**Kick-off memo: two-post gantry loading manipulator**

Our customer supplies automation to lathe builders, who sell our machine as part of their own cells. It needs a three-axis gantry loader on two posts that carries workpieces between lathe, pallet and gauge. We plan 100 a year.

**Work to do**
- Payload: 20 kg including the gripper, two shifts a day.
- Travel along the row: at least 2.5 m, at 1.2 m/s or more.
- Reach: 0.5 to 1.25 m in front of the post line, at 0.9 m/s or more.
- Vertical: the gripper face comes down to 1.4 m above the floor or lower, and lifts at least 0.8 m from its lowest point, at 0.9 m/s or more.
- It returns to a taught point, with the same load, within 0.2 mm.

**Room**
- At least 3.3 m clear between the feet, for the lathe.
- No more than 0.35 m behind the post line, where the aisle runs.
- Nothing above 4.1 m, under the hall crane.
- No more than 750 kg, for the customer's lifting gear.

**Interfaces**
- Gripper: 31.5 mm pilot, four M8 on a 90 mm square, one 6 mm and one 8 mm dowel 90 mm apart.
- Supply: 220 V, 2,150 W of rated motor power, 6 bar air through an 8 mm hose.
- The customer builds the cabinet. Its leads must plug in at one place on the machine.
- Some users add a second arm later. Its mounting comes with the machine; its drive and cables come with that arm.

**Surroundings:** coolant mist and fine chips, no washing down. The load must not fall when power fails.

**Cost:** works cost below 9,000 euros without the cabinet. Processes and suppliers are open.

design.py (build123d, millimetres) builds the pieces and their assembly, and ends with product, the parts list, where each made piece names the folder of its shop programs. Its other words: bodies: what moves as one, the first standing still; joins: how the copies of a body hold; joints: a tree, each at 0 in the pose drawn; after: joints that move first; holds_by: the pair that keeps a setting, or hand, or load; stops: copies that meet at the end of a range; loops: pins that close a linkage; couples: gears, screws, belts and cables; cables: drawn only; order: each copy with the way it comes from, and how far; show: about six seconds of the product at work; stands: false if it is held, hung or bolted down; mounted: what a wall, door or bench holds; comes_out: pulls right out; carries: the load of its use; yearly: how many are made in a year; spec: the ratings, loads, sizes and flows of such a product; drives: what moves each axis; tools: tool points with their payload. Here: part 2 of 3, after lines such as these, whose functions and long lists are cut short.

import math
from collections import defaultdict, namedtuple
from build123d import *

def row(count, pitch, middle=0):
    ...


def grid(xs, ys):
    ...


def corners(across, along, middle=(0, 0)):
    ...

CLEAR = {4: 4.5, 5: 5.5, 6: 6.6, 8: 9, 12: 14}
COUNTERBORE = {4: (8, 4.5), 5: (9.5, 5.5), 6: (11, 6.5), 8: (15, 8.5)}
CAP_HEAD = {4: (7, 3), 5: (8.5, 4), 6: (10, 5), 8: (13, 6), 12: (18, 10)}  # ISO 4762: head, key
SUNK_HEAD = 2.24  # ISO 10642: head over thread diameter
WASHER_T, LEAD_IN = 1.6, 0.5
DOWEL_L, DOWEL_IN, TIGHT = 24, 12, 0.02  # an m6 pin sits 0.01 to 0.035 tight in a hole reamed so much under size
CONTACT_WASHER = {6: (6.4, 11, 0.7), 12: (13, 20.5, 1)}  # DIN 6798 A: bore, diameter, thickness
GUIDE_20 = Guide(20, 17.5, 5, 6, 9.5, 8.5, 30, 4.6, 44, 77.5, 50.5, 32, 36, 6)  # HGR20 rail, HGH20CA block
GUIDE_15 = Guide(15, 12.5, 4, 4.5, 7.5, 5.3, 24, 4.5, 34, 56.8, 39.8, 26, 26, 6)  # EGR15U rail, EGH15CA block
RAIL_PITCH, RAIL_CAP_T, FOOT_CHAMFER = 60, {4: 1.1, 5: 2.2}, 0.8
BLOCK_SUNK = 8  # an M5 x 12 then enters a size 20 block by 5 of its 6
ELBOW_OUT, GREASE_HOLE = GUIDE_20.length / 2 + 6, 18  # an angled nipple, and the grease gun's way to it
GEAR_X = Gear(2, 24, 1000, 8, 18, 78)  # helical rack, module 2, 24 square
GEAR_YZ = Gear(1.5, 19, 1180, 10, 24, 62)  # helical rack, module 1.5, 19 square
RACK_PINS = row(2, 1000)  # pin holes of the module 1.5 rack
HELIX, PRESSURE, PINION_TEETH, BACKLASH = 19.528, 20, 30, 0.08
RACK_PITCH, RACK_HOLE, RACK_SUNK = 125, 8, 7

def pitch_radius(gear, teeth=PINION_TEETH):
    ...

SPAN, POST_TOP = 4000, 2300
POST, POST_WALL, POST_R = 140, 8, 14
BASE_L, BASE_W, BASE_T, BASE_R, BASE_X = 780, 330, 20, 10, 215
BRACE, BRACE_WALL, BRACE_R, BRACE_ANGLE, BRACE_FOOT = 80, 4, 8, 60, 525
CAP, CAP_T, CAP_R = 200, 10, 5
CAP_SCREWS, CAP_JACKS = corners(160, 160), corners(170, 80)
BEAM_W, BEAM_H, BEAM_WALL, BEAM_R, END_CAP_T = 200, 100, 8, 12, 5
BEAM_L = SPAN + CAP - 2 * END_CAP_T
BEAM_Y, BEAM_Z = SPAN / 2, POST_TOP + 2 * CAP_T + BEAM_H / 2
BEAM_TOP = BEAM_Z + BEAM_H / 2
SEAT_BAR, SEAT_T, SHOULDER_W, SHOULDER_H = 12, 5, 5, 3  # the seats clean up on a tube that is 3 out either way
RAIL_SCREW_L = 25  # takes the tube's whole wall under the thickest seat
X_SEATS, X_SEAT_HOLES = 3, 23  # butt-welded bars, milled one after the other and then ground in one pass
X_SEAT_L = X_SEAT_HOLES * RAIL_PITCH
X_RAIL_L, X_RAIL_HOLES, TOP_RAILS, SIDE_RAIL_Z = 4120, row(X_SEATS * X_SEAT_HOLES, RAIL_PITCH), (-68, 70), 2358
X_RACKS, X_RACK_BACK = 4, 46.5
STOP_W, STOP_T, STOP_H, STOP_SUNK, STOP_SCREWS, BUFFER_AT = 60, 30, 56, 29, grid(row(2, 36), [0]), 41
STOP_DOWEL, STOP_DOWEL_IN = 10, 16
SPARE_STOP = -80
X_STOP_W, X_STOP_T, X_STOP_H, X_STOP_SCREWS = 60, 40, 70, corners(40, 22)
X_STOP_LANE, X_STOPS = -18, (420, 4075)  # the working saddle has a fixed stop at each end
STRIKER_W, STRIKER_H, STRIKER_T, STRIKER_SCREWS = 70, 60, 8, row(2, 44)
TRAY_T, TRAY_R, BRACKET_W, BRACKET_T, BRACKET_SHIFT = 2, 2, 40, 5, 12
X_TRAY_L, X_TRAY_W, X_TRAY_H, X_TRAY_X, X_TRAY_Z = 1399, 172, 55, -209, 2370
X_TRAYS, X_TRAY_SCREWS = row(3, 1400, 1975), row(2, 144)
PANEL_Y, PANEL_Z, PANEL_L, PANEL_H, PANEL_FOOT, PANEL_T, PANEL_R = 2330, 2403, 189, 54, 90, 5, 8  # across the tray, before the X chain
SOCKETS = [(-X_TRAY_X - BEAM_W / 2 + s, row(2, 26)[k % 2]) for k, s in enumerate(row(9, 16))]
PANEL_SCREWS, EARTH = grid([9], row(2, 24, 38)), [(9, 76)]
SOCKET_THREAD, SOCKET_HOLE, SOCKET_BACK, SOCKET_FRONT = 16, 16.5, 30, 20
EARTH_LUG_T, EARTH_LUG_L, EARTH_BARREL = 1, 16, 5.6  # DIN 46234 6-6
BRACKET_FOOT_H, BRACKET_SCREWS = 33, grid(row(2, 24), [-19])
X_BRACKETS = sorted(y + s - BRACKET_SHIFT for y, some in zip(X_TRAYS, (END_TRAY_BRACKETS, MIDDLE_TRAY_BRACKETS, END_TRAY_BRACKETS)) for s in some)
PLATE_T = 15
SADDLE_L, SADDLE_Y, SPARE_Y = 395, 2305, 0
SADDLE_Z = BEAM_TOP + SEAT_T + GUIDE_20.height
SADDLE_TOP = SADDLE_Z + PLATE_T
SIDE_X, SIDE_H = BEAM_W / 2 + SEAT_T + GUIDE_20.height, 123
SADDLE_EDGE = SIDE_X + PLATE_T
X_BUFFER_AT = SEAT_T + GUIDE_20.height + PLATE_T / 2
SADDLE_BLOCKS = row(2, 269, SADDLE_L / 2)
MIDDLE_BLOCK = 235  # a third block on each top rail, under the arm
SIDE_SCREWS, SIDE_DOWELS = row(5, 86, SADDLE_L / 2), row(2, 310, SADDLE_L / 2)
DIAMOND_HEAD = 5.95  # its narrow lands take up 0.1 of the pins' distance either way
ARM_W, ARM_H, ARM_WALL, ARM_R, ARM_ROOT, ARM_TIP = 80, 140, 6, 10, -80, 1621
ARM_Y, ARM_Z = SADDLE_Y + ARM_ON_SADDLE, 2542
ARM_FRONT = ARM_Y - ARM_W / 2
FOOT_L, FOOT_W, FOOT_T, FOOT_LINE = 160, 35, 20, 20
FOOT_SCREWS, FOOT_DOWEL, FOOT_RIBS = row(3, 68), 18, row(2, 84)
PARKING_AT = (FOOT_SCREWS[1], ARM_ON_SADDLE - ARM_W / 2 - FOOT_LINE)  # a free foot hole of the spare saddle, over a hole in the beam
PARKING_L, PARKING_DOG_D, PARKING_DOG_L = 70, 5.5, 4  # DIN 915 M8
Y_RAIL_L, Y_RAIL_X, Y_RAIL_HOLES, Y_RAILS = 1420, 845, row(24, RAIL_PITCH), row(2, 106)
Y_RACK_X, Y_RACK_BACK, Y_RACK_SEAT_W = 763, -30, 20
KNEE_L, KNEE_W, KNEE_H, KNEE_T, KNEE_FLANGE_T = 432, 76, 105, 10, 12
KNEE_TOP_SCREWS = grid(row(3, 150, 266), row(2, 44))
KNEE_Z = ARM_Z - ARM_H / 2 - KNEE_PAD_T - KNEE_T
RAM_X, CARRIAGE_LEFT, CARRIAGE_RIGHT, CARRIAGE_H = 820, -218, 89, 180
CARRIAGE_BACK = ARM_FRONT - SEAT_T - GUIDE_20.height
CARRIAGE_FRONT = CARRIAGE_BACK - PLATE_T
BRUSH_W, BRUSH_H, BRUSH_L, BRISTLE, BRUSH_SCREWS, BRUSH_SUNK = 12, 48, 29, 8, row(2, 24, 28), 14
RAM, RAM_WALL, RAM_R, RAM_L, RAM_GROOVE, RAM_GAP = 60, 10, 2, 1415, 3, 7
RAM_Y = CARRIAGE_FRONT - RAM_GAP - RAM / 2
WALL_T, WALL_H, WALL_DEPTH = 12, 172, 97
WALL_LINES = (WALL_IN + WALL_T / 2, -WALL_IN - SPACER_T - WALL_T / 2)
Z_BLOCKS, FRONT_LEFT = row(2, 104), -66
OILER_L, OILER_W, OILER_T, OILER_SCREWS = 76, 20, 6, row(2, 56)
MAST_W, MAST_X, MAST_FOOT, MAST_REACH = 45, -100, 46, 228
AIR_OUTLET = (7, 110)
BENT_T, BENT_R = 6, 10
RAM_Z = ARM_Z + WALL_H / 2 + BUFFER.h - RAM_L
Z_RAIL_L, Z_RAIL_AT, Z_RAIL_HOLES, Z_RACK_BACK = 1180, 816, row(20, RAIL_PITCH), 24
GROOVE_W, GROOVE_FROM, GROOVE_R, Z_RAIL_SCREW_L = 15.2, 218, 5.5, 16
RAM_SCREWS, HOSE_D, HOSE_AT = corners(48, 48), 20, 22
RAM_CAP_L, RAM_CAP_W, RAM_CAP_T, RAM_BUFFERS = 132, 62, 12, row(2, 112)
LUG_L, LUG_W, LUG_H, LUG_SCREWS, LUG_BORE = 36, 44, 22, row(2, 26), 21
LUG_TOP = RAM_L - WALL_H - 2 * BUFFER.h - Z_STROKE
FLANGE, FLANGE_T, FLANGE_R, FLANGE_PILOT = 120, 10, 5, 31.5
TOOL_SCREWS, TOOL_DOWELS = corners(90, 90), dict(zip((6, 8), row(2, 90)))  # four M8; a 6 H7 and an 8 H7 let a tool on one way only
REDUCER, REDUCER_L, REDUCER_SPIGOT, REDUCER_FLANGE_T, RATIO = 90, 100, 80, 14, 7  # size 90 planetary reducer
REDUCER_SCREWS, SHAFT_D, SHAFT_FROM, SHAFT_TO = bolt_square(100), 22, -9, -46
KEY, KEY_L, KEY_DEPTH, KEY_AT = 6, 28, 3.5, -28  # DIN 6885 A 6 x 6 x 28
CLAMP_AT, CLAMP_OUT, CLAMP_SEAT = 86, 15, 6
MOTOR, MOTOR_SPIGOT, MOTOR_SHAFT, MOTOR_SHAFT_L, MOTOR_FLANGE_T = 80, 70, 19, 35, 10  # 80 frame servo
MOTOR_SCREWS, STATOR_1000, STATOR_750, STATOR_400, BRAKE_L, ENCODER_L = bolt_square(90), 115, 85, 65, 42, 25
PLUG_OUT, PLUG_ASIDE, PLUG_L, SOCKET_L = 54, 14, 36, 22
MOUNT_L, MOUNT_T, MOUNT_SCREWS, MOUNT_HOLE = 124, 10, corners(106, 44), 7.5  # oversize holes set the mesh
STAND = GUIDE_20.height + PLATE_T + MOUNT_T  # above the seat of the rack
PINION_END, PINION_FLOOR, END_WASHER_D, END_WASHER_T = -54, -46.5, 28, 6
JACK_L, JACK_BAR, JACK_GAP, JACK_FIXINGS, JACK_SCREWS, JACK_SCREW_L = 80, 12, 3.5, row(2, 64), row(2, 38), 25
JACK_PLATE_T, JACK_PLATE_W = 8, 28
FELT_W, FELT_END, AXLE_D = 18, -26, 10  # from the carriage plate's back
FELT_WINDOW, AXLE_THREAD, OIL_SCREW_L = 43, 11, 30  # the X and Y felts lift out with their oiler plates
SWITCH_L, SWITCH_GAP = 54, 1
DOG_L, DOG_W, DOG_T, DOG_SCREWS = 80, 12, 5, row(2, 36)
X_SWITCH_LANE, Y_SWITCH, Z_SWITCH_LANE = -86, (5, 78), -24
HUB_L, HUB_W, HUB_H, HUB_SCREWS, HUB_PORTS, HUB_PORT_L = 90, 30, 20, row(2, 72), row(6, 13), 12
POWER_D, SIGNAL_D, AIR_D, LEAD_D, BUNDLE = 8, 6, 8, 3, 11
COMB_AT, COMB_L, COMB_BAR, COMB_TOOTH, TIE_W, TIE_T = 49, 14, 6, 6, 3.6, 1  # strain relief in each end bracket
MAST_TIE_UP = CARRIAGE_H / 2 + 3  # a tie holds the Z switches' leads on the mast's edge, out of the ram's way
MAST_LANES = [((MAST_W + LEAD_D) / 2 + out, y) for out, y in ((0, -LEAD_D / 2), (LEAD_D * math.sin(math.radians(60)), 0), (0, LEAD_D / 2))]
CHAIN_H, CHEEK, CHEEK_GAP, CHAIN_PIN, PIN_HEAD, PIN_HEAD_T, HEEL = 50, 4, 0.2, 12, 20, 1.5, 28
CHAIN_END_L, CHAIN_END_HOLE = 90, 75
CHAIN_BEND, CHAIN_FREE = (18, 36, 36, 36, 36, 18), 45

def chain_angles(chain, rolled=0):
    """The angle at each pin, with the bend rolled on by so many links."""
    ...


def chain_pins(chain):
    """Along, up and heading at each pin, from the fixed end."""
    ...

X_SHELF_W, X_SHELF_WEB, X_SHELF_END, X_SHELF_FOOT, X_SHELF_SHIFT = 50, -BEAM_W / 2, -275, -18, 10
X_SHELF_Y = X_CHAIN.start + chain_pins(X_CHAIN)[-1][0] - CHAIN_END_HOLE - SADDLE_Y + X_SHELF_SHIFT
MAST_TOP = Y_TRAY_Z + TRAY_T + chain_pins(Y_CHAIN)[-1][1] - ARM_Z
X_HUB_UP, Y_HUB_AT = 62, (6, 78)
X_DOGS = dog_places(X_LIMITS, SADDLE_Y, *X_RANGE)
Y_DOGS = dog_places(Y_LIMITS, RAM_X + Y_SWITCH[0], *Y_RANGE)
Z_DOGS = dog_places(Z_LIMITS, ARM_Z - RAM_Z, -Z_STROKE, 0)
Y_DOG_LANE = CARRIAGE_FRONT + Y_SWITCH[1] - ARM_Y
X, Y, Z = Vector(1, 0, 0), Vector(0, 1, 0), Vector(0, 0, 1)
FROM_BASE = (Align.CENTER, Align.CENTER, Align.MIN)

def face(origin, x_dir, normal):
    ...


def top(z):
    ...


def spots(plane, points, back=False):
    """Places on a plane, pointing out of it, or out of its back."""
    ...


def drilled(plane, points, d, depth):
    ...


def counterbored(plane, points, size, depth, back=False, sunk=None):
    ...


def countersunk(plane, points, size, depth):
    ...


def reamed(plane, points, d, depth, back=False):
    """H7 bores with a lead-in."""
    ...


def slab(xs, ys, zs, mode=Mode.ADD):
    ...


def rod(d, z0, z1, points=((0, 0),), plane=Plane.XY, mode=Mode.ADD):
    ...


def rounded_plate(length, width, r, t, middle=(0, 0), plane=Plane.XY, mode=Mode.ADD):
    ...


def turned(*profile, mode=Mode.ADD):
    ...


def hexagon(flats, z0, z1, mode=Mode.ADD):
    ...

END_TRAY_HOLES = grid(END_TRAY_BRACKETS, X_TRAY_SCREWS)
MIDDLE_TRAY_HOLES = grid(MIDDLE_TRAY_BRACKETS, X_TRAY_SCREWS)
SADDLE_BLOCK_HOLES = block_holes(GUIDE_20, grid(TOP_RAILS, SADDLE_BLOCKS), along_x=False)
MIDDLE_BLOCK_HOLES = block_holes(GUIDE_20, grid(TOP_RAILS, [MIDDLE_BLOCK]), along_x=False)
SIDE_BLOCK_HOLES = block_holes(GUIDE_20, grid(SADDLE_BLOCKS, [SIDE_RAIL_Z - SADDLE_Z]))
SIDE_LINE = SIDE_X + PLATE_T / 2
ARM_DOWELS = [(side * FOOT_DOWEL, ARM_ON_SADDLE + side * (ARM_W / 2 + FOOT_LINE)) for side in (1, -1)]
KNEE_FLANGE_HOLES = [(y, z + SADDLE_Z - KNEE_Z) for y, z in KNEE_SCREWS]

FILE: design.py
def make_tool_flange():
    """The tool's face is up."""
    with BuildPart() as part:
        rounded_plate(FLANGE, FLANGE, FLANGE_R, FLANGE_T)
        counterbored(top(FLANGE_T), RAM_SCREWS, 6, FLANGE_T)
        drilled(top(FLANGE_T), TOOL_SCREWS, 8, FLANGE_T)
        for d, x in TOOL_DOWELS.items():
            reamed(top(FLANGE_T), [(x, 0)], d, FLANGE_T)
        reamed(top(FLANGE_T), [(0, 0)], FLANGE_PILOT, FLANGE_T)
    return part.part


# ================================================================ drive mounts
def make_reducer_plate():
    with BuildPart() as part:
        rounded_plate(MOUNT_L, REDUCER, 6, MOUNT_T)
        reamed(top(MOUNT_T), [(0, 0)], REDUCER_SPIGOT, MOUNT_T)
        counterbored(Plane.XY, REDUCER_SCREWS, 6, MOUNT_T, back=True)
        drilled(top(MOUNT_T), MOUNT_SCREWS, MOUNT_HOLE, MOUNT_T)
    return part.part


def make_jack_bar():
    with BuildPart() as part:
        Box(JACK_L, JACK_BAR, JACK_BAR, align=FROM_BASE)
        drilled(top(JACK_BAR), grid(JACK_FIXINGS, [0]), CLEAR[5], JACK_BAR)
        drilled(Plane.XZ, grid(JACK_SCREWS, [MOUNT_T / 2]), 5, JACK_BAR)
    return part.part


def make_z_jack_plate():
    """y = 0 lies in the front plate's face."""
    with BuildPart() as part:
        slab(row(2, JACK_L), (-PLATE_T, JACK_PLATE_W - PLATE_T), (0, JACK_PLATE_T))
        drilled(top(JACK_PLATE_T), grid(JACK_FIXINGS, [-PLATE_T / 2]), CLEAR[5], JACK_PLATE_T)
        drilled(top(JACK_PLATE_T), grid(JACK_SCREWS, [MOUNT_T / 2]), 5, JACK_PLATE_T)
    return part.part


def make_pinion_retainer():
    with BuildPart() as part:
        rod(END_WASHER_D, 0, END_WASHER_T)
        chamfer(part.edges().group_by(Axis.Z)[-1], LEAD_IN)
        countersunk(top(END_WASHER_T), [(0, 0)], 6, END_WASHER_T)
    return part.part


# ================================================================ bought: guides
def rail_section(guide, play=0):
    w, h = guide.rail_w / 2 + play, guide.rail_h
    half = [(w - FOOT_CHAMFER, 0), (w, FOOT_CHAMFER), (w, 0.25 * h), (w - 2.5, 0.4 * h), (w - 2.5, 0.55 * h), (w, 0.72 * h), (w, h - 1.5), (w - 1.5, h + play)]
    with BuildSketch(Plane.YZ) as section:
        Polygon(*half, *[(-y, z) for y, z in reversed(half)], align=None)
    return section.sketch


def rail(guide, length, holes):
    with BuildPart() as part:
        extrude(rail_section(guide), length / 2, both=True)
        with Locations(*spots(top(guide.rail_h), grid(holes, [0]))):
            CounterBoreHole(guide.hole / 2, guide.bore / 2, guide.bore_depth, guide.rail_h)
    return part.part


def guide_block(guide, elbow=False):
    with BuildPart() as part:
        slab(row(2, guide.body), row(2, guide.width), (guide.under, guide.height))
        slab(row(2, guide.length), row(2, guide.width - 1), (guide.under, guide.height - 1))  # ball returns and wipers
        rod(5, -guide.length / 2 - 5, 0, [(0, guide.height - 5.5)], Plane.YZ)  # grease nipple
        if elbow:
            rod(6.5, guide.height - 9, guide.height + 10, [(-ELBOW_OUT, 0)])
        extrude(rail_section(guide, 0.03), guide.length, both=True, mode=Mode.SUBTRACT)
        drilled(top(guide.height), corners(guide.along, guide.across), guide.screw, guide.thread)
    return part.part


def rail_cap(guide):
    with BuildPart() as part:
        rod(guide.bore + 0.04, -RAIL_CAP_T[guide.screw], 0)  # sold 0.15 oversize, drawn as driven in
    return part.part


def buffer(size):
    with BuildPart() as part:
        rod(size.d, 0, size.h)
        chamfer(part.edges().group_by(Axis.Z)[-1], 2)
        rod(size.thread, -size.stud, 0)
    return part.part


# ================================================================ bought: racks and pinions
FLANK = math.tan(math.radians(PRESSURE)) / math.cos(math.radians(HELIX))
SKEW = math.tan(math.radians(HELIX))


def rack(gear, pins=()):
    """Along x, its back at y = 0, its teeth towards +y, with a gap at its middle."""
    step, line = 2 * math.pi * pitch_radius(gear, 1), gear.size - gear.module
    half = round(gear.length / step / 2) + 2
    gap = [(side * (step / 4 + up * FLANK), line + up) for side, up in ((-1, gear.module), (-1, -1.25 * gear.module), (1, -1.25 * gear.module), (1, gear.module))]
    teeth = [(k * step + x - SKEW * gear.size / 2, y) for k in range(-half, half + 1) for x, y in gap]
    with BuildPart() as part:
        with BuildSketch():
            Polygon((teeth[0][0], 0), (teeth[-1][0], 0), *reversed(teeth), align=None)
        extrude(amount=gear.size * math.hypot(1, SKEW), dir=Vector(SKEW, 0, 1).normalized())
        for side in (1, -1):
            slab((side * gear.length / 2, side * gear.length), (-1, gear.size + 1), (-1, gear.size + 1), Mode.SUBTRACT)
        chamfer(part.edges().filter_by(Axis.X).group_by(Axis.Y)[0].sort_by(Axis.Z)[0], FOOT_CHAMFER)
        with Locations(*spots(top(gear.size), grid(row(gear.holes, RACK_PITCH), [RACK_HOLE]))):
            CounterBoreHole(3.5, 5.5, RACK_SUNK, gear.size)
        if pins:
            reamed(Plane.XY, grid(pins, [RACK_HOLE]), 6, gear.size, back=True)
    return part.part


def make_x_rack():
    """Stock lengths butted in pitch."""
    length = rack(GEAR_X)
    with BuildPart() as part:
        with Locations(*grid(row(X_RACKS, GEAR_X.length), [0])):
            add(length)
    return part.part


def helical_teeth(gear, teeth, z0, z1, level, backlash):
    """Involute teeth from z0 to z1; at the height level one of them points along -y."""
    r = pitch_radius(gear, teeth)
    base, root, tip = r / math.hypot(1, FLANK), r - 1.25 * gear.module, r + gear.module

    def half_angle(at):
        roll = math.sqrt(max((at / base) ** 2 - 1, 0))
        return math.pi / 2 / teeth - backlash / 2 / r + FLANK - math.atan(FLANK) - roll + math.atan(roll)

    def point(tooth, side, at):
        angle = 2 * math.pi * tooth / teeth - math.pi / 2 + SKEW * (z0 - level) / r + side * half_angle(at)
        return at * math.cos(angle), at * math.sin(angle)

    radii = [root + (tip - root) * k / 6 for k in range(7)]
    with BuildSketch(top(z0)) as outline:
        with BuildLine():
            for k in range(teeth):
                Spline(*[point(k, -1, at) for at in radii])
                RadiusArc(point(k, -1, tip), point(k, 1, tip), -tip)
                Spline(*[point(k, 1, at) for at in reversed(radii)])
                RadiusArc(point(k, 1, root), point(k + 1, -1, root), -root)
        make_face()
    loft([Pos(0, 0, z) * Rot(0, 0, math.degrees(SKEW * z / r)) * outline.sketch.face() for z in row(4, (z1 - z0) / 3, (z1 - z0) / 2)])


def pinion(gear):
    with BuildPart() as part:
        helical_teeth(gear, PINION_TEETH, PINION_END, PINION_END + gear.size, gear.size / 2 - STAND, BACKLASH)
        rod(38, PINION_END + gear.size, SHAFT_FROM)
        rod(SHAFT_D, PINION_END, 0, mode=Mode.SUBTRACT)
        rod(END_WASHER_D + 1, PINION_END, PINION_FLOOR, mode=Mode.SUBTRACT)
        slab((0, SHAFT_D / 2 + 2.8), row(2, KEY), (PINION_END, 0), Mode.SUBTRACT)
    return part.part


def felt_pinion(gear):
    """z = 0 is the back of the plate that carries it."""
    with BuildPart() as part:
        helical_teeth(gear, gear.felt_teeth, FELT_END, FELT_END + FELT_W, gear.size / 2 - STAND + PLATE_T + MOUNT_T, 2 * BACKLASH)
        rod(16, FELT_END + FELT_W, -0.2)
        rod(AXLE_D + 0.1, FELT_END, 0, mode=Mode.SUBTRACT)
    return part.part


def make_felt_axle():
    end = FELT_END - 0.1
    with BuildPart() as part:
        turned((0, end - 2.5), (8, end - 2.5), (8, end), (AXLE_D / 2, end), (AXLE_D / 2, 0), (0, 0))
        hexagon(4, end - 2.5, end + 1, Mode.SUBTRACT)
        rod(6, -AXLE_THREAD, 0, mode=Mode.SUBTRACT)
        rod(2, FELT_END + FELT_W / 2 - 2, 0, mode=Mode.SUBTRACT)  # oil way
        rod(1.5, 0, AXLE_D, [(0, FELT_END + FELT_W / 2)], Plane.XZ, Mode.SUBTRACT)
    return part.part


def make_oil_nipple():
    """A hollow screw, which holds the felt's axle from the outer face."""
    with BuildPart() as part:
        turned((0, -OIL_SCREW_L), (3, -OIL_SCREW_L), (3, 4), (2.2, 7), (3.2, 9), (2, 11), (0, 11))
        hexagon(10, 0, 4)
        Hole(1)
    return part.part


def make_rack_brush():
    """z = 0 lies on the carriage plate, y = 0 on the tips of the rack's teeth; the bristles reach the roots but are drawn short of the tips."""
    with BuildPart() as part:
        slab(row(2, BRUSH_W), (BRISTLE, BRUSH_H), (0, BRUSH_L))
        slab(row(2, BRUSH_W - 4), (0.1, BRISTLE), (BRUSH_L - GEAR_YZ.size, BRUSH_L))
        counterbored(top(BRUSH_L), grid([0], BRUSH_SCREWS), 4, BRUSH_L, sunk=BRUSH_SUNK)
    return part.part


def key_shape(mode=Mode.ADD):
    with BuildSketch(Plane.YZ.offset(SHAFT_D / 2 - KEY_DEPTH)) as outline:
        with Locations((0, KEY_AT)):
            SlotOverall(KEY_L, KEY, rotation=90)
    extrude(outline.sketch, KEY, mode=mode)


def make_key():
    with BuildPart() as part:
        key_shape()
    return part.part


# ================================================================ bought: reducers and motors
def square_flange(side, across_corners, z0, z1):
    with BuildSketch(top(z0)) as outline:
        Rectangle(side, side)
        Circle(across_corners / 2, mode=Mode.INTERSECT)
    extrude(outline.sketch, z1 - z0)


def make_reducer_case():
    with BuildPart() as part:
        spigot = REDUCER_SPIGOT / 2 - 0.015
        turned((0, -8), (spigot - LEAD_IN, -8), (spigot, -7.5), (spigot, 0), (41, 0), (41, 26), (43, 26), (43, 58), (38, 60), (38, 78), (0, 78))
        square_flange(REDUCER, 116, 0, REDUCER_FLANGE_T)
        square_flange(86, 108, 78, REDUCER_L)
        turned((0, -8), (17.53, -8), (17.53, 24.95), (30.5, 24.95), (30.5, 55.05), (12.53, 55.05), (12.53, 63.95), (26, 63.95), (26, 94.05),
               (18, 94.05), (18, 96), (MOTOR_SPIGOT / 2, 96), (MOTOR_SPIGOT / 2, REDUCER_L), (0, REDUCER_L), mode=Mode.SUBTRACT)
        rod(6, 0, REDUCER_FLANGE_T, REDUCER_SCREWS, mode=Mode.SUBTRACT)
        drilled(top(REDUCER_L), MOTOR_SCREWS, 5, 12)
        rod(10, 0, REDUCER, [(CLAMP_OUT, CLAMP_AT)], Plane.XZ, Mode.SUBTRACT)  # the key's way to the clamp screw
    return part.part


def make_reducer_output():
    r = SHAFT_D / 2
    with BuildPart() as part:
        turned((0, SHAFT_TO), (r - 1, SHAFT_TO), (r, SHAFT_TO + 1), (r, SHAFT_FROM), (17.5, SHAFT_FROM), (17.5, 25), (30, 25), (30, 55), (0, 55))
        key_shape(Mode.SUBTRACT)
        drilled(top(SHAFT_TO), [(0, 0)], 6, 16)
    return part.part


def make_reducer_input():
    with BuildPart() as part:
        turned((0, 55.5), (12.5, 55.5), (12.5, 64), (22, 64), (22, 94), (MOTOR_SHAFT / 2, 94), (MOTOR_SHAFT / 2, 63), (0, 63))
        slab((0, 23), row(2, 1.5), (76, 94), Mode.SUBTRACT)  # the clamp hub's slits
        slab((0, 23), row(2, 46), (76, 77.5), Mode.SUBTRACT)
        screw = [(CLAMP_OUT, CLAMP_AT)]
        rod(5, -23, 0, screw, Plane.XZ, Mode.SUBTRACT)
        rod(CLEAR[5], 0, CLAMP_SEAT, screw, Plane.XZ, Mode.SUBTRACT)
        rod(9, CLAMP_SEAT, 23, screw, Plane.XZ, Mode.SUBTRACT)
    return part.part


def motor_frame(z0, z1):
    with BuildSketch(top(z0)) as outline:
        Rectangle(MOTOR, MOTOR)
        with Locations(*corners(MOTOR, MOTOR)):
            RectangleRounded(28, 28, 6, mode=Mode.SUBTRACT)  # room for the flange screws
    extrude(outline.sketch, z1 - z0)


def motor_socket(x, z):
    """An angled, keyed M15 socket whose mouth at z looks towards the flange."""
    slab(row(2, 18, x), (30, PLUG_OUT), (z, z + SOCKET_L))
    rod(18, z, z + SOCKET_L, [(x, PLUG_OUT)])
    rod(15, z - 8, z, [(x, PLUG_OUT)])


def motor_stator(length):
    with BuildPart() as part:
        rod(MOTOR_SPIGOT - 0.03, -3, 0)
        chamfer(part.edges().group_by(Axis.Z)[0], LEAD_IN)
        square_flange(MOTOR, 104, 0, MOTOR_FLANGE_T)
        motor_frame(MOTOR_FLANGE_T, length)
        motor_socket(-PLUG_ASIDE, length - SOCKET_L)
        rod(CLEAR[5], 0, MOTOR_FLANGE_T, MOTOR_SCREWS, mode=Mode.SUBTRACT)
        rod(MOTOR_SHAFT + 0.06, -3, length, mode=Mode.SUBTRACT)
        rod(43, 14.9, length - 11.9, mode=Mode.SUBTRACT)
    return part.part


def motor_rotor(length, brake=0):
    with BuildPart() as part:
        rod(MOTOR_SHAFT, -MOTOR_SHAFT_L, length)
        chamfer(part.edges().group_by(Axis.Z)[0], 1)
        rod(42, 15, length - 12)
        rod(12, length, length + brake + 12)
    return part.part


def make_motor_brake():
    with BuildPart() as part:
        motor_frame(0, BRAKE_L)
        rod(12.4, 0, BRAKE_L, mode=Mode.SUBTRACT)
    return part.part


def make_motor_encoder():
    with BuildPart() as part:
        rod(76, 0, ENCODER_L)
        chamfer(part.edges().group_by(Axis.Z)[-1], 2)
        motor_socket(PLUG_ASIDE, 0)
        rod(12.4, 0, 14, mode=Mode.SUBTRACT)
    return part.part


def make_motor_plug():
    with BuildPart() as part:
        turned((7.5, 0), (9.5, 0), (9.5, 12), (8, 13), (8, 28), (6, PLUG_L), (0, PLUG_L), (0, 9), (7.5, 9))
    return part.part


# ================================================================ bought: electrics
def make_panel_socket():
    """It comes wired on its cable, goes through the panel from behind and is held by a nut."""
    with BuildPart() as part:
        rod(SOCKET_THREAD, -SOCKET_BACK, SOCKET_FRONT)
        hexagon(19, -4, 0)
        rod(12, 8, SOCKET_FRONT, mode=Mode.SUBTRACT)
        slab((4.5, 6.5), row(2, 2), (8, SOCKET_FRONT))  # polarising key
    return part.part


def make_air_union():
    with BuildPart() as part:
        rod(SOCKET_THREAD, -SOCKET_BACK, SOCKET_FRONT)
        hexagon(19, -4, 0)
        rod(AIR_D, 2, SOCKET_FRONT, mode=Mode.SUBTRACT)
        Hole(2.5)
    return part.part


def make_earth_lug():
    with BuildPart() as part:
        rod(11, 0, EARTH_LUG_T)
        slab(row(2, 5), (-EARTH_LUG_L, 0), (0, EARTH_LUG_T))
        barrel = [(0, EARTH_BARREL / 2 + 0.2)]
        rod(EARTH_BARREL, EARTH_LUG_L - 6, EARTH_LUG_L, barrel, Plane.XZ)
        rod(EARTH_BARREL - 2 * EARTH_LUG_T, 0, EARTH_LUG_L, barrel, Plane.XZ, Mode.SUBTRACT)
        drilled(top(EARTH_LUG_T), [(0, 0)], 6.5, EARTH_LUG_T)
    return part.part


def make_proximity_switch():
    with BuildPart() as part:
        turned((0, 0), (3.4, 0), (4, 0.6), (4, SWITCH_L - 3), (2.5, SWITCH_L), (0, SWITCH_L))
    return part.part


def distributor(tool_ports=()):
    with BuildPart() as part:
        rounded_plate(HUB_L, HUB_W, 3, HUB_H)
        rod(9, 0, -HUB_W / 2 - HUB_PORT_L, grid(HUB_PORTS, [HUB_H / 2]), Plane.XZ)  # M8 plugs of the switches
        rod(14, 0, HUB_L / 2 + HUB_PORT_L, [(0, HUB_H / 2)], Plane.YZ)  # M12 plug of the trunk
        for port in tool_ports:
            rod(9, HUB_H, HUB_H + 6, [(port, 0)])  # capped M8 socket
        drilled(top(HUB_H), grid(HUB_SCREWS, [0]), CLEAR[4], HUB_H)
    return part.part


# ================================================================ bought: cable chains; the pin lies along y at the origin
def outer_cheeks(chain, length, heel=True):
    """The fork that carries the pins; its heel stops the chain from bending backwards."""
    r = CHAIN_H / 2
    for side in (1, -1):
        ys = (side * chain.width / 2, side * (chain.width / 2 - CHEEK))
        rod(CHAIN_H, *ys, plane=Plane.XZ)
        slab((0, length), [-y for y in ys], (-r, r))
        if heel:
            slab((-HEEL, 0), [-y for y in ys], (-6, 0))
        rod(CHAIN_PIN, *ys, plane=Plane.XZ, mode=Mode.SUBTRACT)
        rod(PIN_HEAD, ys[0], ys[0] - side * PIN_HEAD_T, plane=Plane.XZ, mode=Mode.SUBTRACT)


def inner_cheeks(chain, start, pin):
    """The tongue that turns on the next link's pins."""
    r, outer = CHAIN_H / 2, chain.width / 2
    for side in (1, -1):
        ys = (side * (outer - CHEEK - CHEEK_GAP), side * (outer - 2 * CHEEK - CHEEK_GAP))
        slab((start, pin - HEEL - 1), (-side * outer, -ys[1]), (-r, r))
        slab((start, pin - r - 0.3), (-side * outer, -ys[1]), (0.3, r))
        slab((start, pin), [-y for y in ys], (-r, r))
        rod(CHAIN_H, *ys, [(pin, 0)], Plane.XZ)
        rod(CHAIN_PIN + 0.3, *ys, [(pin, 0)], Plane.XZ, Mode.SUBTRACT)


def chain_link(chain):
    r = CHAIN_H / 2
    with BuildPart() as part:
        outer_cheeks(chain, chain.pitch - HEEL - 1)
        inner_cheeks(chain, r + 0.5, chain.pitch)
        for side in (1, -1):
            slab(row(2, 20, chain.pitch / 2), row(2, chain.width - 4 * CHEEK - 2 * CHEEK_GAP), (side * r, side * (r - CHEEK)))
    return part.part


def comb(chain, side):
    """A tooth under each cable, to which it is tied."""
    zs, root = (-POWER_D / 2 - CHEEK, -POWER_D / 2), side * (COMB_AT + COMB_L / 2)
    slab((root, root + side * COMB_BAR), row(2, chain.width), zs)
    for lane in chain.lanes:
        slab(row(2, COMB_L, side * COMB_AT), row(2, COMB_TOOTH, lane), zs)


def cable_tie(d):
    """Drawn tight round a tooth of the comb and the cable that lies on it."""
    with BuildPart() as part:
        with BuildSketch(Plane.YZ):
            for out, mode in ((TIE_T, Mode.ADD), (0, Mode.SUBTRACT)):
                r, half, middle, floor = d / 2 + out, COMB_TOOTH / 2 + out, (d - POWER_D) / 2, -POWER_D / 2 - CHEEK - out
                Polygon((-half, floor), (half, floor), (r, middle), (-r, middle), align=None, mode=mode)
                with Locations((0, middle)):
                    Circle(r, mode=mode)
        extrude(amount=TIE_W / 2, both=True)
        slab(row(2, 6), row(2, 6), (floor - 4.5, floor))  # its head
    return part.part


def make_mast_tie():
    """Drawn tight round the mast's upright and the three leads on its edge."""
    with BuildPart() as part:
        for out, mode in ((TIE_T, Mode.ADD), (0, Mode.SUBTRACT)):
            with BuildSketch() as outline:
                Polygon(*MAST_LANES, align=None)
                offset(amount=LEAD_D / 2 + out)
                with Locations((MAST_LANES[0][0], 0)):
                    Rectangle(MAST_W + LEAD_D / 2 + out, BENT_T + 2 * out, align=(Align.MAX, Align.CENTER))
            extrude(outline.sketch, TIE_W / 2, both=True, mode=mode)
        back = BENT_T / 2 + TIE_T
        slab(row(2, 6), (back, back + 4.5), row(2, 5))  # its head
    return part.part


def chain_fixed_end(chain):
    r = CHAIN_H / 2
    with BuildPart() as part:
        inner_cheeks(chain, -CHAIN_END_L, 0)
        slab((-CHAIN_END_L, -CHAIN_H), row(2, chain.width), (-r, CHEEK - r))
        comb(chain, -1)
        drilled(top(-r), grid([-CHAIN_END_HOLE], chain.screws), CLEAR[5], CHEEK)
    return part.part


def chain_moving_end(chain):
    r = CHAIN_H / 2
    with BuildPart() as part:
        outer_cheeks(chain, CHAIN_END_L, heel=False)
        slab((CHAIN_H, CHAIN_END_L), row(2, chain.width), (r - CHEEK, r))
        comb(chain, 1)
        drilled(top(r), grid([CHAIN_END_HOLE], chain.screws), CLEAR[5], CHEEK)
    return part.part


def make_chain_pin():
    with BuildPart() as part:
        rod(PIN_HEAD - 0.2, -PIN_HEAD_T, 0)
        rod(CHAIN_PIN + 0.04, -2 * CHEEK - CHEEK_GAP, -PIN_HEAD_T)
    return part.part


# ================================================================ bought: fasteners
def shank(d, length):
    return (0, -length), (d / 2 - 0.6, -length), (d / 2, 0.6 - length)


def cap_screw(d, length):
    head, key = CAP_HEAD[d]
    with BuildPart() as part:
        turned(*shank(d, length), (d / 2, 0), (head / 2, 0), (head / 2, 0.9 * d), (0.45 * head, d), (0, d))
        hexagon(key, 0.45 * d, d, Mode.SUBTRACT)
    return part.part


def sunk_screw(d, length):
    with BuildPart() as part:
        turned(*shank(d, length), (d / 2, -(SUNK_HEAD - 1) * d / 2), (SUNK_HEAD * d / 2, 0), (0, 0))
        hexagon(0.65 * d, -0.45 * d, 0, Mode.SUBTRACT)
    return part.part


def make_button_screw():
    with BuildPart() as part:
        turned(*shank(5, 8), (2.5, 0), (4.75, 0), (4.75, 0.4), (4.3, 1.1), (1.9, 2.75), (0, 2.75))
        hexagon(3, 0.8, 2.75, Mode.SUBTRACT)
    return part.part


def set_screw(d, length):
    with BuildPart() as part:
        turned(*shank(d, length), (d / 2, 0), (0, 0))
        hexagon(d / 2, -d / 2, 0, Mode.SUBTRACT)
    return part.part


def make_parking_screw():
    """z = 0 is the shoulder behind its dog point."""
    head = PARKING_L - PARKING_DOG_L
    with BuildPart() as part:
        rod(8, 0, head)
        rod(PARKING_DOG_D, -PARKING_DOG_L, 0)
        chamfer(part.edges().group_by(Axis.Z)[0], LEAD_IN)
        hexagon(4, head - 4, head, Mode.SUBTRACT)
    return part.part


def nut(d, flats, height):
    with BuildPart() as part:
        hexagon(flats, 0, height)
        Hole(d / 2)
    return part.part


def washer(bore, d, t=WASHER_T):
    with BuildPart() as part:
        rod(d, 0, t)
        Hole(bore / 2)
    return part.part


def dowel(d):
    with BuildPart() as part:
        rod(d, 0, DOWEL_L)
        chamfer(part.edges().filter_by(GeomType.CIRCLE), 0.6)
    return part.part


def make_diamond_pin():
    """Its upper half is relieved, so that it locates only across the line to the round dowel."""
    with BuildPart() as part:
        rod(6, 0, DOWEL_IN)
        with BuildSketch(top(DOWEL_IN)):
            Circle(DIAMOND_HEAD / 2)
            Polygon((4.2, 0), (0, 2.4), (-4.2, 0), (0, -2.4), mode=Mode.INTERSECT)
        extrude(amount=DOWEL_L - DOWEL_IN)
        add(dowel(6), mode=Mode.INTERSECT)  # the lead-ins
    return part.part


# ================================================================ where each copy sits, in the order of assembly
PLACES, BODIES = defaultdict(list), defaultdict(list)
ORDER, JOINS, JOINTS, COUPLES, LOOPS = [], [], [], [], []
FLIP, ABOUT = Rot(180, 0, 0), Rot(0, 0, 180)


def frame(origin, x_dir, normal):
    return face(origin, x_dir, normal).location


def spot(place, *point):
    return [round(v, 3) for v in (place * Pos(*point)).position]


def way(place, direction=Z):
    return [round(v, 4) + 0.0 for v in (place * Pos(direction)).position - place.position]


def on(place, points, z=0, back=False):
    return [place * at for at in spots(top(z), points, back)]


class Bench:
    """Places copies on one body and notes the steps that bring them in."""

    def __init__(self, body, steps=None):
        self.body, self.steps = body, [] if steps is None else steps

    def copy(self, piece, place, body=None):
        PLACES[piece].append(place)
        name = f"{piece}-{len(PLACES[piece])}"
        BODIES[body or self.body].append(name)
        return name

    def step(self, names, come, travel=60):
        self.steps.append({"put": names, "from": list(come), "travel": travel})

    def put(self, piece, places, come=None, travel=60, body=None, **joins):
        """Each copy comes in along its own z, unless come says otherwise."""
        names, by_way = [], defaultdict(list)
        for place in places if isinstance(places, list) else [places]:
            names.append(self.copy(piece, place, body))
            by_way[tuple(way(place) if come is None else come)].append(names[-1])
        for direction, some in by_way.items():
            self.step(some, direction, travel)
        JOINS.extend([other, name, kind] for kind, others in joins.items() for name in names for other in others)
        return names

    def screws(self, d, length, places, body=None):
        return self.put(f"Cap screw M{d}x{length}", places, travel=length + 25, body=body)

    def bring(self, name, bench, **move):
        self.steps += [{"group": name, "steps": bench.steps}, {"put": ["@" + name], **move}]


def along(direction, travel):
    return {"from": list(direction), "travel": travel}


def into_mesh(rack_at, gear):
    """Lowered beside the rack, then slid into its teeth."""
    return {"path": [way(rack_at, Y * (2 * gear.module + 0.5)), way(rack_at, Z * 80)]}


def fit_rail(bench, piece, guide, holes, place, screw_length):
    name = bench.put(piece, place)
    bench.screws(guide.screw, screw_length, on(place, grid(holes, [0]), guide.rail_h - guide.bore_depth))
    bench.put(f"Rail cap C{guide.screw}", on(place, grid(holes, [0]), guide.rail_h), travel=10, press=name)


def fit_rack(bench, piece, gear, place, screw_length, lengths=1):
    name = bench.put(piece, place)
    bench.screws(6, screw_length, on(place, grid(row(lengths * gear.holes, RACK_PITCH), [RACK_HOLE]), gear.size - RACK_SUNK))
    return name[0]


def fit_pins(bench, places, into):
    """A dowel and a diamond pin, pressed into a face; the x of the places lies across the line between them."""
    for pin, place in zip(("Dowel 6x24", "Diamond pin 6x24"), places):
        bench.put(pin, place * Pos(0, 0, -DOWEL_IN), travel=35, press=into)


def fit_dowelled(bench, piece, place):
    aside = Bench(bench.body)
    block = aside.put(piece, place)
    aside.put("Dowel 10x24", place * Pos(0, 0, STOP_DOWEL_IN) * FLIP, travel=30, press=block)
    bench.bring(block[0].replace("-", " "), aside, **along(way(place), 80))


def fit_stop(bench, place, pad):
    fit_dowelled(bench, "Stop block", place)
    bench.screws(8, 35, on(place, STOP_SCREWS, STOP_H - STOP_SUNK))
    return bench.put(pad, place * frame((0, STOP_T / 2, BUFFER_AT), X, Y), travel=15)[0]


def fit_x_stop(bench, place):
    fit_dowelled(bench, "X stop", place)
    bench.screws(8, 80, on(place, X_STOP_SCREWS, X_STOP_H))
    return bench.put("X buffer", place * frame((0, X_STOP_T / 2, X_BUFFER_AT), X, Y), travel=25)[0]


def fit_dogs(bench, places):
    for place in places:
        bench.put("Switch dog", place)
    bench.put("Countersunk screw M4x12", [at for place in places for at in on(place, grid(DOG_SCREWS, [0]), DOG_T)], travel=20)


def fit_switches(bench, places, reach):
    """Screwed in until they stand reach below the face, and locked. Gives the ends that their leads leave."""
    bench.put("Proximity switch", [at * Pos(0, 0, -reach) for at in places], travel=reach + 3)
    bench.put("Lock nut M8x1", places, travel=SWITCH_L - reach + 3)
    return [spot(at, 0, 0, SWITCH_L - reach) for at in places]


def fit_distributor(bench, piece, place):
    bench.put(piece, place, travel=25)
    bench.screws(4, 25, on(place, grid(HUB_SCREWS, [0]), HUB_H))


def meshed(place, rack_at, gear, teeth=PINION_TEETH):
    """The same place, turned as the pinion has rolled from the middle of the rack."""
    local = (rack_at.inverse() * place).position
    return rack_at * Pos(local) * Rot(0, 0, -math.degrees(local.X / pitch_radius(gear, teeth)))


def hinge(name, body, place, z=0):
    JOINTS.append({"name": name, "type": "hinge", "on": body, "moves": name, "at": spot(place, 0, 0, z), "axis": way(place)})


def rolls_on(axis, name, wheel, rack_name, gear, teeth=PINION_TEETH):
    sense = 1 if axis == "Z" else -1  # on Z it is the rack that travels
    COUPLES.append({"follows": name, "drive": axis, "ratio": sense * math.degrees(1 / pitch_radius(gear, teeth)), "between": [wheel, rack_name]})


def fit_felt(bench, axis, gear, back, rack_at, rack_name, window=True):
    """Through a window, the felt goes in on its oiler plate; without one, it comes off its hollow screw and rolls out along the rack."""
    name, place = f"{axis} felt pinion", meshed(back, rack_at, gear, gear.felt_teeth)
    oiler, plate = Bench(bench.body) if window else bench, back * Pos(0, 0, PLATE_T)
    oiler.put("Oiler plate", plate)
    oiler.put("Oil nipple", plate * Pos(0, 0, OILER_T), travel=35)
    if window:
        oiler.put("Felt spacer", back, come=way(place, -Z))
    felt = oiler.put(f"Felt pinion m{gear.module}", place, come=way(place, -Z), body=name)
    oiler.put("Felt axle", back, come=way(place, -Z))
    if window:
        bench.bring(f"{axis} oiler", oiler, **along(way(place), 50))
    bench.screws(5, 16, on(plate, grid(OILER_SCREWS, [0]), OILER_T))
    hinge(name, bench.body, place, FELT_END / 2)
    rolls_on(axis, name, felt[0], rack_name, gear, gear.felt_teeth)

def fit_drive(bench, axis, gear, seat, rack_at, rack_name, stator_l, plate_turn=0, motor_turn=0, brake=0):
    """Reducer, plate and pinion are built aside and slid into mesh; the motor follows. Gives the ends of its two plugs."""
    at = rack_at * Pos((rack_at.inverse() * seat).position) * Pos(0, 0, MOUNT_T)
    out, rotor, below = f"{axis} pinion", f"{axis} rotor", way(at, -Z)
    shaft, plate = meshed(at, rack_at, gear), at * Pos(0, 0, -MOUNT_T) * Rot(0, 0, plate_turn)
    case, motor = at * Rot(0, 0, motor_turn), at * Rot(0, 0, motor_turn) * Pos(0, 0, REDUCER_L)
    unit = Bench(bench.body)
    reducer = [unit.copy("Reducer case", case), unit.copy("Reducer output", shaft, out), unit.copy("Reducer input", case, rotor)]
    unit.step(reducer, way(at))
    unit.put("Reducer plate", plate, come=below)
    unit.put("Reducer screw, thread lock", on(plate, REDUCER_SCREWS, COUNTERBORE[6][1], back=True), travel=30)
    unit.put("Key", shaft, come=way(shaft, X), travel=10, body=out)
    wheel = unit.put(f"Pinion m{gear.module}", shaft, come=below, body=out)
    unit.put("Pinion retainer", shaft * Pos(0, 0, PINION_FLOOR) * FLIP, body=out)
    unit.put("Pinion screw, thread lock", shaft * Pos(0, 0, PINION_FLOOR - END_WASHER_T) * FLIP, body=out)
    bench.bring(f"{axis} drive", unit, **into_mesh(rack_at, gear))
    bench.put("Washer M6", on(plate, MOUNT_SCREWS, MOUNT_T), travel=20)
    bench.screws(6, 25, on(plate, MOUNT_SCREWS, MOUNT_T + WASHER_T))
    servo = [bench.copy(f"{axis} motor stator", motor), bench.copy(f"{axis} motor rotor", motor, rotor), bench.copy(f"{axis} motor encoder", motor * Pos(0, 0, stator_l + brake))]
    if brake:
        servo.append(bench.copy(f"{axis} motor brake", motor * Pos(0, 0, stator_l)))
    bench.step(servo, way(at))
    bench.put("Motor screw, thread lock", on(motor, MOTOR_SCREWS, MOTOR_FLANGE_T), travel=160)
    bench.put("Cap screw M5x16", case * frame((CLAMP_OUT, -CLAMP_SEAT, CLAMP_AT), X, -Y), travel=200, body=rotor)
    JOINS.append([reducer[2], servo[1], "clamp"])
    plugs = [motor * Pos(-PLUG_ASIDE, PLUG_OUT, stator_l - SOCKET_L) * FLIP, motor * Pos(PLUG_ASIDE, PLUG_OUT, stator_l + brake) * FLIP]
    bench.put("Motor plug", plugs, travel=12)
    hinge(out, bench.body, at)
    hinge(rotor, bench.body, at, REDUCER_L)
    rolls_on(axis, out, wheel[0], rack_name, gear)
    COUPLES.append({"follows": rotor, "drive": out, "ratio": RATIO, "between": [reducer[2], reducer[1]], "unit": True})
    return [spot(plug, 0, 0, PLUG_L) for plug in plugs]


def fit_jack_screws(bench, edge, nut_at):
    """edge: the middle of the reducer plate's edge, with z pointing away from the rack."""
    bench.put("Jack screw", on(edge, grid(JACK_SCREWS, [0]), JACK_SCREW_L), travel=30)
    bench.put("Nut M5", on(edge, grid(JACK_SCREWS, [0]), nut_at), travel=20)


def fit_jack_bar(bench, seat, rack_at, half):
    edge = rack_at * Pos((rack_at.inverse() * seat).position) * Pos(0, half, 0)
    bar = edge * Pos(0, JACK_GAP + JACK_BAR / 2, 0)
    bench.put("Jack bar", bar, travel=20)
    bench.screws(5, 20, on(bar, grid(JACK_FIXINGS, [0]), JACK_BAR))
    fit_jack_screws(bench, edge * frame((0, 0, MOUNT_T / 2), X, Y), JACK_GAP + JACK_BAR)


def build_post(y):
    shop, at = Bench("frame"), Pos(0, y, 0)
    base = shop.put("Base plate", at * Pos(BASE_X, 0, 0))
    post = shop.put("Post", at * Pos(0, 0, BASE_T), weld=base)
    shop.put("Brace", at * Pos(BRACE_FOOT, 0, BASE_T) * Rot(0, BRACE_ANGLE, 0) * frame((0, 0, 0), -X, Y), come=(1, 0, 1), weld=base + post)
    shop.put("Foot gusset", [at * Rot(0, 0, a) * frame((POST / 2, 0, BASE_T), X, -Y) for a in (90, 180, 270)], come=Z, weld=base + post)
    cap = shop.put("Post cap", at * Pos(0, 0, POST_TOP), weld=post)
    for side in [at * Rot(0, 0, a) for a in (0, 90, 180, 270)]:
        shop.put("Cap gusset", side * frame((POST / 2, 0, POST_TOP), X, Y), come=way(side, X), weld=cap + post)
    return shop


def build_beam():
    shop = Bench("frame")
    beam = shop.put("Beam", Pos(0, BEAM_Y, BEAM_Z))
    shop.put("Beam end cap", [frame((0, BEAM_Y + s * BEAM_L / 2, BEAM_Z), X, Y * s) for s in (-1, 1)], weld=beam)
    shop.put("Beam seat", [Pos(0, y, POST_TOP + CAP_T) for y in (0, SPAN)], come=-Z, weld=beam)
    for piece, lines, stations in (("X rail seat", X_RAILS_AT, row(X_SEATS, X_SEAT_L)), ("X rack seat", [X_RACK_AT], row(X_RACKS, GEAR_X.length))):
        for station in stations:
            shop.put(piece, [at * Pos(station, 0, -SEAT_T) for at in lines], weld=beam)
    return shop


def build_saddle(body, y):
    """The end blocks' nipples point outwards. The top plate's block screws are tightened last, once the side plate has drawn it into place."""
    bench, at = Bench(body, ORDER), Pos(0, y, SADDLE_Z)

    def slide_on(piece, station, rails, turn=Location()):
        bench.put(piece, [rail_at * Pos(y + station - BEAM_Y, 0, 0) * turn for rail_at in rails], come=-Y, travel=y + station + CAP)

    slide_on("Guide block 20", SADDLE_BLOCKS[1], X_RAILS_AT, ABOUT)
    slide_on("Middle guide block 20", MIDDLE_BLOCK, X_RAILS_AT[:2])
    slide_on("Guide block 20", SADDLE_BLOCKS[0], X_RAILS_AT)
    plate = bench.put("Saddle top", at)
    side = frame((SIDE_X, y, SADDLE_Z), Y, X)
    fit_pins(bench, on(at, grid([SIDE_LINE], SIDE_DOWELS)), bench.put("Saddle side", side))
    bench.screws(6, 20, on(at, grid([SIDE_LINE], SIDE_SCREWS), PLATE_T - COUNTERBORE[6][1]))
    bench.screws(5, 12, on(side, SIDE_BLOCK_HOLES, PLATE_T - BLOCK_SUNK))
    bench.screws(5, 12, on(at, SADDLE_BLOCK_HOLES + MIDDLE_BLOCK_HOLES, PLATE_T - BLOCK_SUNK))
    return bench, plate[0]


def build_arm():
    shop = Bench("arm")
    tube = shop.put("Arm", Pos(0, ARM_Y, ARM_Z))
    shop.put("Arm end cap", [frame((ARM_ROOT, ARM_Y, ARM_Z), Y, -X), frame((ARM_TIP, ARM_Y, ARM_Z), Y, X)], weld=tube)
    for at in FEET_AT:
        foot = shop.put("Arm foot", at, come=way(at, Y), weld=tube)
        shop.put("Arm rib", [at * frame((x, 0, FOOT_T), Y, X) for x in FOOT_RIBS], come=Z, weld=tube + foot)
    shop.put("Y rail seat", Y_RAILS_AT[1] * Pos(0, 0, -SEAT_T) * ABOUT, weld=tube)
    shop.put("Y rack seat", Y_RACK_AT * Pos(0, 0, -SEAT_T), weld=tube)
    shop.put("Knee pad", Pos(SADDLE_EDGE, ARM_Y, ARM_Z - ARM_H / 2) * FLIP, weld=tube)
    return shop


def fit_knee(bench):
    shop, flange_at, top_at = Bench(bench.body), frame((SADDLE_EDGE, ARM_Y, KNEE_Z), Y, X), Pos(SADDLE_EDGE, ARM_Y, KNEE_Z)
    plate = shop.put("Knee top", top_at)
    flange = shop.put("Knee flange", flange_at, come=-Z, weld=plate)
    shop.put("Knee web", frame((SADDLE_EDGE + KNEE_FLANGE_T, ARM_Y, KNEE_Z), X, Y), come=-Z, weld=plate + flange)
    bench.bring("knee", shop, **along((1, 0, -1), 100))
    bench.screws(8, 25, on(flange_at, KNEE_FLANGE_HOLES, KNEE_FLANGE_T))
    bench.screws(6, 25, on(top_at, KNEE_TOP_SCREWS, back=True))


def fit_tray_bracket(bench, piece, root, braced):
    shop, foot_at = Bench(bench.body), root * frame((0, 0, 0), Z, X)
    flat = shop.put(piece, root)
    foot = shop.put("Tray bracket foot", foot_at, come=-Z, weld=flat)
    if braced:
        shop.put("Tray gusset", root * frame((BRACKET_T, 0, 0), X, Y), come=-Z, weld=flat + foot)
    bench.bring(flat[0].replace("-", " "), shop, **along(way(root, X), 60))
    bench.screws(5, 12, on(foot_at, [(z, s) for s, z in BRACKET_SCREWS], BRACKET_T))
    return flat


def fit_tray(bench, piece, place, holes):
    bench.put(piece, place, come=way(place, Y), travel=200)
    bench.put("Tray screw, thread lock", on(place, holes, TRAY_T))


def build_ram():
    shop, at = Bench("ram"), Pos(RAM_X, RAM_Y, RAM_Z)
    fit_pins(shop, [place * Rot(0, 0, 90) for place in on(Z_RACK_AT, grid(RACK_PINS, [RACK_HOLE]))], shop.put("Ram", at))
    for place in Z_RAILS_AT:
        fit_rail(shop, "Z rail", GUIDE_15, Z_RAIL_HOLES, place, Z_RAIL_SCREW_L)
    name = fit_rack(shop, "Rack m1.5", GEAR_YZ, Z_RACK_AT, 25)
    fit_dogs(shop, [at * frame((-RAM / 2, Z_SWITCH_LANE, z), Z, -X) for z in Z_DOGS])
    lugs = [at * frame((s * RAM / 2, 0, LUG_TOP - LUG_H / 2), Y * s, X * s) for s in (1, -1)]
    shop.put("Ram stop lug", lugs)
    shop.screws(6, 25, [p for lug in lugs for p in on(lug, grid(LUG_SCREWS, [0]), LUG_L - LUG_BORE)])
    buffers = shop.put("Buffer", on(at, grid(RAM_BUFFERS, [0]), LUG_TOP), travel=15)
    shop.put("Tool flange", at * FLIP)
    shop.put("Ram screw, thread lock", on(at * FLIP, RAM_SCREWS, FLANGE_T - COUNTERBORE[6][1]), travel=40)
    for z, turn in zip(Z_BLOCKS, (Location(), ABOUT)):  # their nipples point out of the box
        shop.put("Guide block 15", [place * Pos(ARM_Z + z - RAM_Z - Z_RAIL_AT, 0, 0) * turn for place in Z_RAILS_AT], come=Z, travel=200, body="carriage")
    return shop, name, buffers[1]


def tie_cables(bench, chain, place, bracket, body=None):
    ties = [bench.copy("Power cable tie" if d == POWER_D else "Signal cable tie", place * Pos(0, lane, 0), body) for lane, d in zip(chain.lanes, chain.cables)]
    bench.steps.append({"put": ties, "in_place": "tied"})  # once the cables, which have no step of their own, are laid in
    JOINS.extend([tie, bracket[0], "tie"] for tie in ties)


def fit_chain(chain, at, fixed, moving):
    """Gives the body and the place of each station that the cables pass."""
    bench, name, pins = Bench(fixed, ORDER), f"{chain.axis} chain", chain_pins(chain)
    anchor = bench.put(f"{name} fixed end", at)
    bench.put("Chain screw, thread lock", on(at, grid([-CHAIN_END_HOLE], chain.screws), CHEEK - CHAIN_H / 2))
    bench.put("Nut M5", on(at, grid([-CHAIN_END_HOLE], chain.screws), -CHAIN_H / 2 - TRAY_T, back=True), travel=15)
    tie_cables(bench, chain, at * Pos(-COMB_AT, 0, 0), anchor)
    stations, before = [(fixed, at * Pos(-CHAIN_END_L, 0, 0))], fixed
    for k, ((x, z, heading), angle) in enumerate(zip(pins, chain_angles(chain))):
        place, last = at * Pos(x, 0, z) * Rot(0, -heading, 0), k == len(pins) - 1
        body = moving if last else f"{name} {k + 1}"
        link = bench.put(f"{name} moving end" if last else f"{name} link", place, come=way(place, X), body=body)
        bench.put("Chain pin", [place * frame((0, s * chain.width / 2, 0), X, Y * s) for s in (1, -1)], travel=10, body=body, press=link)
        pin = {"at": spot(place, 0, 0, 0), "axis": way(at, -Y)}
        if last:
            LOOPS.append({"between": [before, body], **pin})
            bench.put("Chain screw, thread lock", on(place, grid([CHAIN_END_HOLE], chain.screws), CHAIN_H / 2 - CHEEK, back=True), body=body)
            tie_cables(bench, chain, place * Pos(COMB_AT, 0, 0), link, body)
        else:
            JOINTS.append({"name": body, "type": "hinge", "on": before, "moves": body, **pin, "range": [-angle, CHAIN_FREE - angle], "limp": True})
        stations.append((body, place * Pos(CHAIN_END_L if last else chain.pitch / 2, 0, 0)))
        before = body
    return stations


X_RAILS_AT = [frame((x, BEAM_Y, BEAM_TOP + SEAT_T), Y, Z) for x in TOP_RAILS] + [frame((BEAM_W / 2 + SEAT_T, BEAM_Y, SIDE_RAIL_Z), Y, X)]
X_RACK_AT = frame((X_RACK_BACK, BEAM_Y, BEAM_TOP + SEAT_T), Y, Z)
Y_RAILS_AT = [frame((Y_RAIL_X, ARM_FRONT - SEAT_T, ARM_Z + z), X, -Y) for z in Y_RAILS]
Y_RACK_AT = frame((Y_RACK_X, ARM_FRONT - SEAT_T, ARM_Z + Y_RACK_BACK), X, -Y)
Z_RAILS_AT = [frame((RAM_X + s * (RAM / 2 - RAM_GROOVE), RAM_Y, RAM_Z + Z_RAIL_AT), Z, X * s) for s in (1, -1)]
Z_RACK_AT = frame((RAM_X + Z_RACK_BACK, RAM_Y - RAM / 2, RAM_Z + Z_RAIL_AT), Z, -Y)
SADDLE_AT = Pos(0, SADDLE_Y, SADDLE_TOP)
FEET_AT = [Pos(0, ARM_Y, SADDLE_TOP) * Rot(0, 0, a) * Pos(0, ARM_W / 2, 0) for a in (0, 180)]
CARRIAGE_AT = frame((RAM_X, CARRIAGE_BACK, ARM_Z), X, -Y)
FRONT_AT = CARRIAGE_AT * Pos(0, 0, PLATE_T + WALL_DEPTH)
WALLS_AT = [frame((RAM_X + x - s * WALL_T / 2, RAM_Y, ARM_Z), Y, X * s) for x, s in zip(WALL_LINES, (1, -1))]
RAM_CAP_AT = Pos(RAM_X, RAM_Y, RAM_Z + RAM_L)
MAST_AT = Pos(RAM_X + MAST_X, CARRIAGE_FRONT, ARM_Z)
MAST_TIE_AT = MAST_AT * Pos(0, -BENT_T / 2, MAST_TIE_UP)
SWITCH_PLATE_AT = Pos(RAM_X + Y_SWITCH[0], CARRIAGE_FRONT, ARM_Z + CARRIAGE_H / 2)
SHELF_AT = SADDLE_AT * Pos(0, X_SHELF_Y, 0)
X_HUB = SHELF_AT * frame((X_SHELF_WEB - BENT_T, 0, X_HUB_UP), -Z, -X)
Y_HUB = MAST_AT * frame((*Y_HUB_AT, MAST_TOP - BENT_T), Y, -Z)
AIR_OUTLET_AT = MAST_AT * frame((AIR_OUTLET[0], 0, AIR_OUTLET[1]), X, -Y)
PANEL_AT = frame((-BEAM_W / 2, PANEL_Y, PANEL_Z), -X, -Y)
PANEL_FOOT_AT = PANEL_AT * Plane.YZ.offset(PANEL_T).location
EARTH_AT = on(PANEL_FOOT_AT, EARTH, CONTACT_WASHER[6][2])[0] * ABOUT

# All welds are MAG, stitched along the seat bars; their beads are left off
# Rails and racks are clamped against their shoulders while their screws are tightened; a piece of rack laid across each butt sets the pitch
# Every fixing screw and stud goes in with medium thread lock, except the earth screw

# Posts and beam
site = Bench("frame", ORDER)
site.bring("near post", build_post(0), **along(Z, 100))
site.bring("far post", build_post(SPAN), **along(Z, 100))
site.bring("beam", build_beam(), **along(Z, 200))
for cap_x, cap_y in CAP_SCREWS:
    for fastener, under in (("Serrated washer M12", 0), ("Cap screw M12x30", CONTACT_WASHER[12][2])):
        cap_screws = [site.copy(fastener, Pos(cap_x, cap_y + y, POST_TOP - under) * FLIP) for y in (0, SPAN)]
        ORDER.append({"put": cap_screws, "path": [[0, 0, -50], [4 * cap_x, 0, 0]]})
site.put("Connector panel", PANEL_AT, come=-X)
site.screws(6, 20, on(PANEL_FOOT_AT, PANEL_SCREWS))
site.put("Serrated washer M6", on(PANEL_FOOT_AT, EARTH))
site.put("Earth lug", EARTH_AT)
site.put("Washer M6", EARTH_AT * Pos(0, 0, EARTH_LUG_T))
site.put("Earth screw", EARTH_AT * Pos(0, 0, EARTH_LUG_T + WASHER_T))
site.put("Panel socket", on(PANEL_AT, SOCKETS[:-1]), come=Y)
site.put("Air union", on(PANEL_AT, SOCKETS[-1:]), come=Y)
site.put("Socket nut", on(PANEL_AT, SOCKETS, PANEL_T))

# X axis
for rail_at in X_RAILS_AT:
    fit_rail(site, "X rail", GUIDE_20, X_RAIL_HOLES, rail_at, RAIL_SCREW_L)
x_rack = fit_rack(site, "Rack m2", GEAR_X, X_RACK_AT, 30, X_RACKS)
fit_dogs(site, [frame((X_SWITCH_LANE, y, BEAM_TOP), Y, Z) for y in X_DOGS])
for bracket_y in X_BRACKETS:
    fit_tray_bracket(site, "X tray bracket", frame((-BEAM_W / 2, bracket_y, X_TRAY_Z - BRACKET_T), -X, Z), braced=True)
for tray_y, tray_piece, tray_holes in zip(X_TRAYS, ("End tray", "Middle tray", "End tray"), (END_TRAY_HOLES, MIDDLE_TRAY_HOLES, END_TRAY_HOLES)):
    fit_tray(site, tray_piece, frame((X_TRAY_X, tray_y, X_TRAY_Z), Y, Z), tray_holes)
arm, saddle_top = build_saddle("arm", SADDLE_Y)
strikers_at = [frame((X_STOP_LANE, SADDLE_Y + end, BEAM_TOP + X_BUFFER_AT), X, out) for end, out in ((0, -Y), (SADDLE_L, Y))]
strikers = arm.put("Striker plate", strikers_at)
arm.put("Countersunk screw M6x20", [at for place in strikers_at for at in on(place, grid(STRIKER_SCREWS, [0]), STRIKER_T)], travel=30)
spare, spare_top = build_saddle("spare saddle", SPARE_Y)
parking_at = Pos(0, SPARE_Y, 0) * Pos(*PARKING_AT, BEAM_TOP)
spare.put("Parking screw", parking_at, travel=60, body="parking screw")
spare.put("Nut M8", Pos(0, SPARE_Y, 0) * Pos(*PARKING_AT, SADDLE_TOP), travel=25, body="parking screw")
spare_buffer = fit_stop(site, Pos(0, SPARE_STOP, BEAM_TOP), "Buffer")
x_buffers = [fit_x_stop(site, Pos(X_STOP_LANE, y, BEAM_TOP) * Rot(0, 0, a)) for y, a in zip(X_STOPS, (0, 180))]

# Arm and Y axis
dowel_line = Rot(0, 0, -math.degrees(math.atan2(FOOT_DOWEL, ARM_W / 2 + FOOT_LINE)))
fit_pins(arm, [at * dowel_line for at in on(SADDLE_AT, ARM_DOWELS)], [saddle_top])
arm.bring("arm", build_arm(), **along(Z, 100))
foot_screws = [at for foot_at in FEET_AT for at in on(foot_at, grid(FOOT_SCREWS, [FOOT_LINE]), FOOT_T)]
arm.put("Washer M8", foot_screws)
arm.screws(8, 35, [at * Pos(0, 0, WASHER_T) for at in foot_screws])
fit_knee(arm)
for rail_at in Y_RAILS_AT:
    fit_rail(arm, "Y rail", GUIDE_20, Y_RAIL_HOLES, rail_at, RAIL_SCREW_L)
y_rack = fit_rack(arm, "Rack m1.5", GEAR_YZ, Y_RACK_AT, 25)
fit_dogs(arm, [Pos(x, ARM_Y + Y_DOG_LANE, ARM_Z + ARM_H / 2) for x in Y_DOGS])
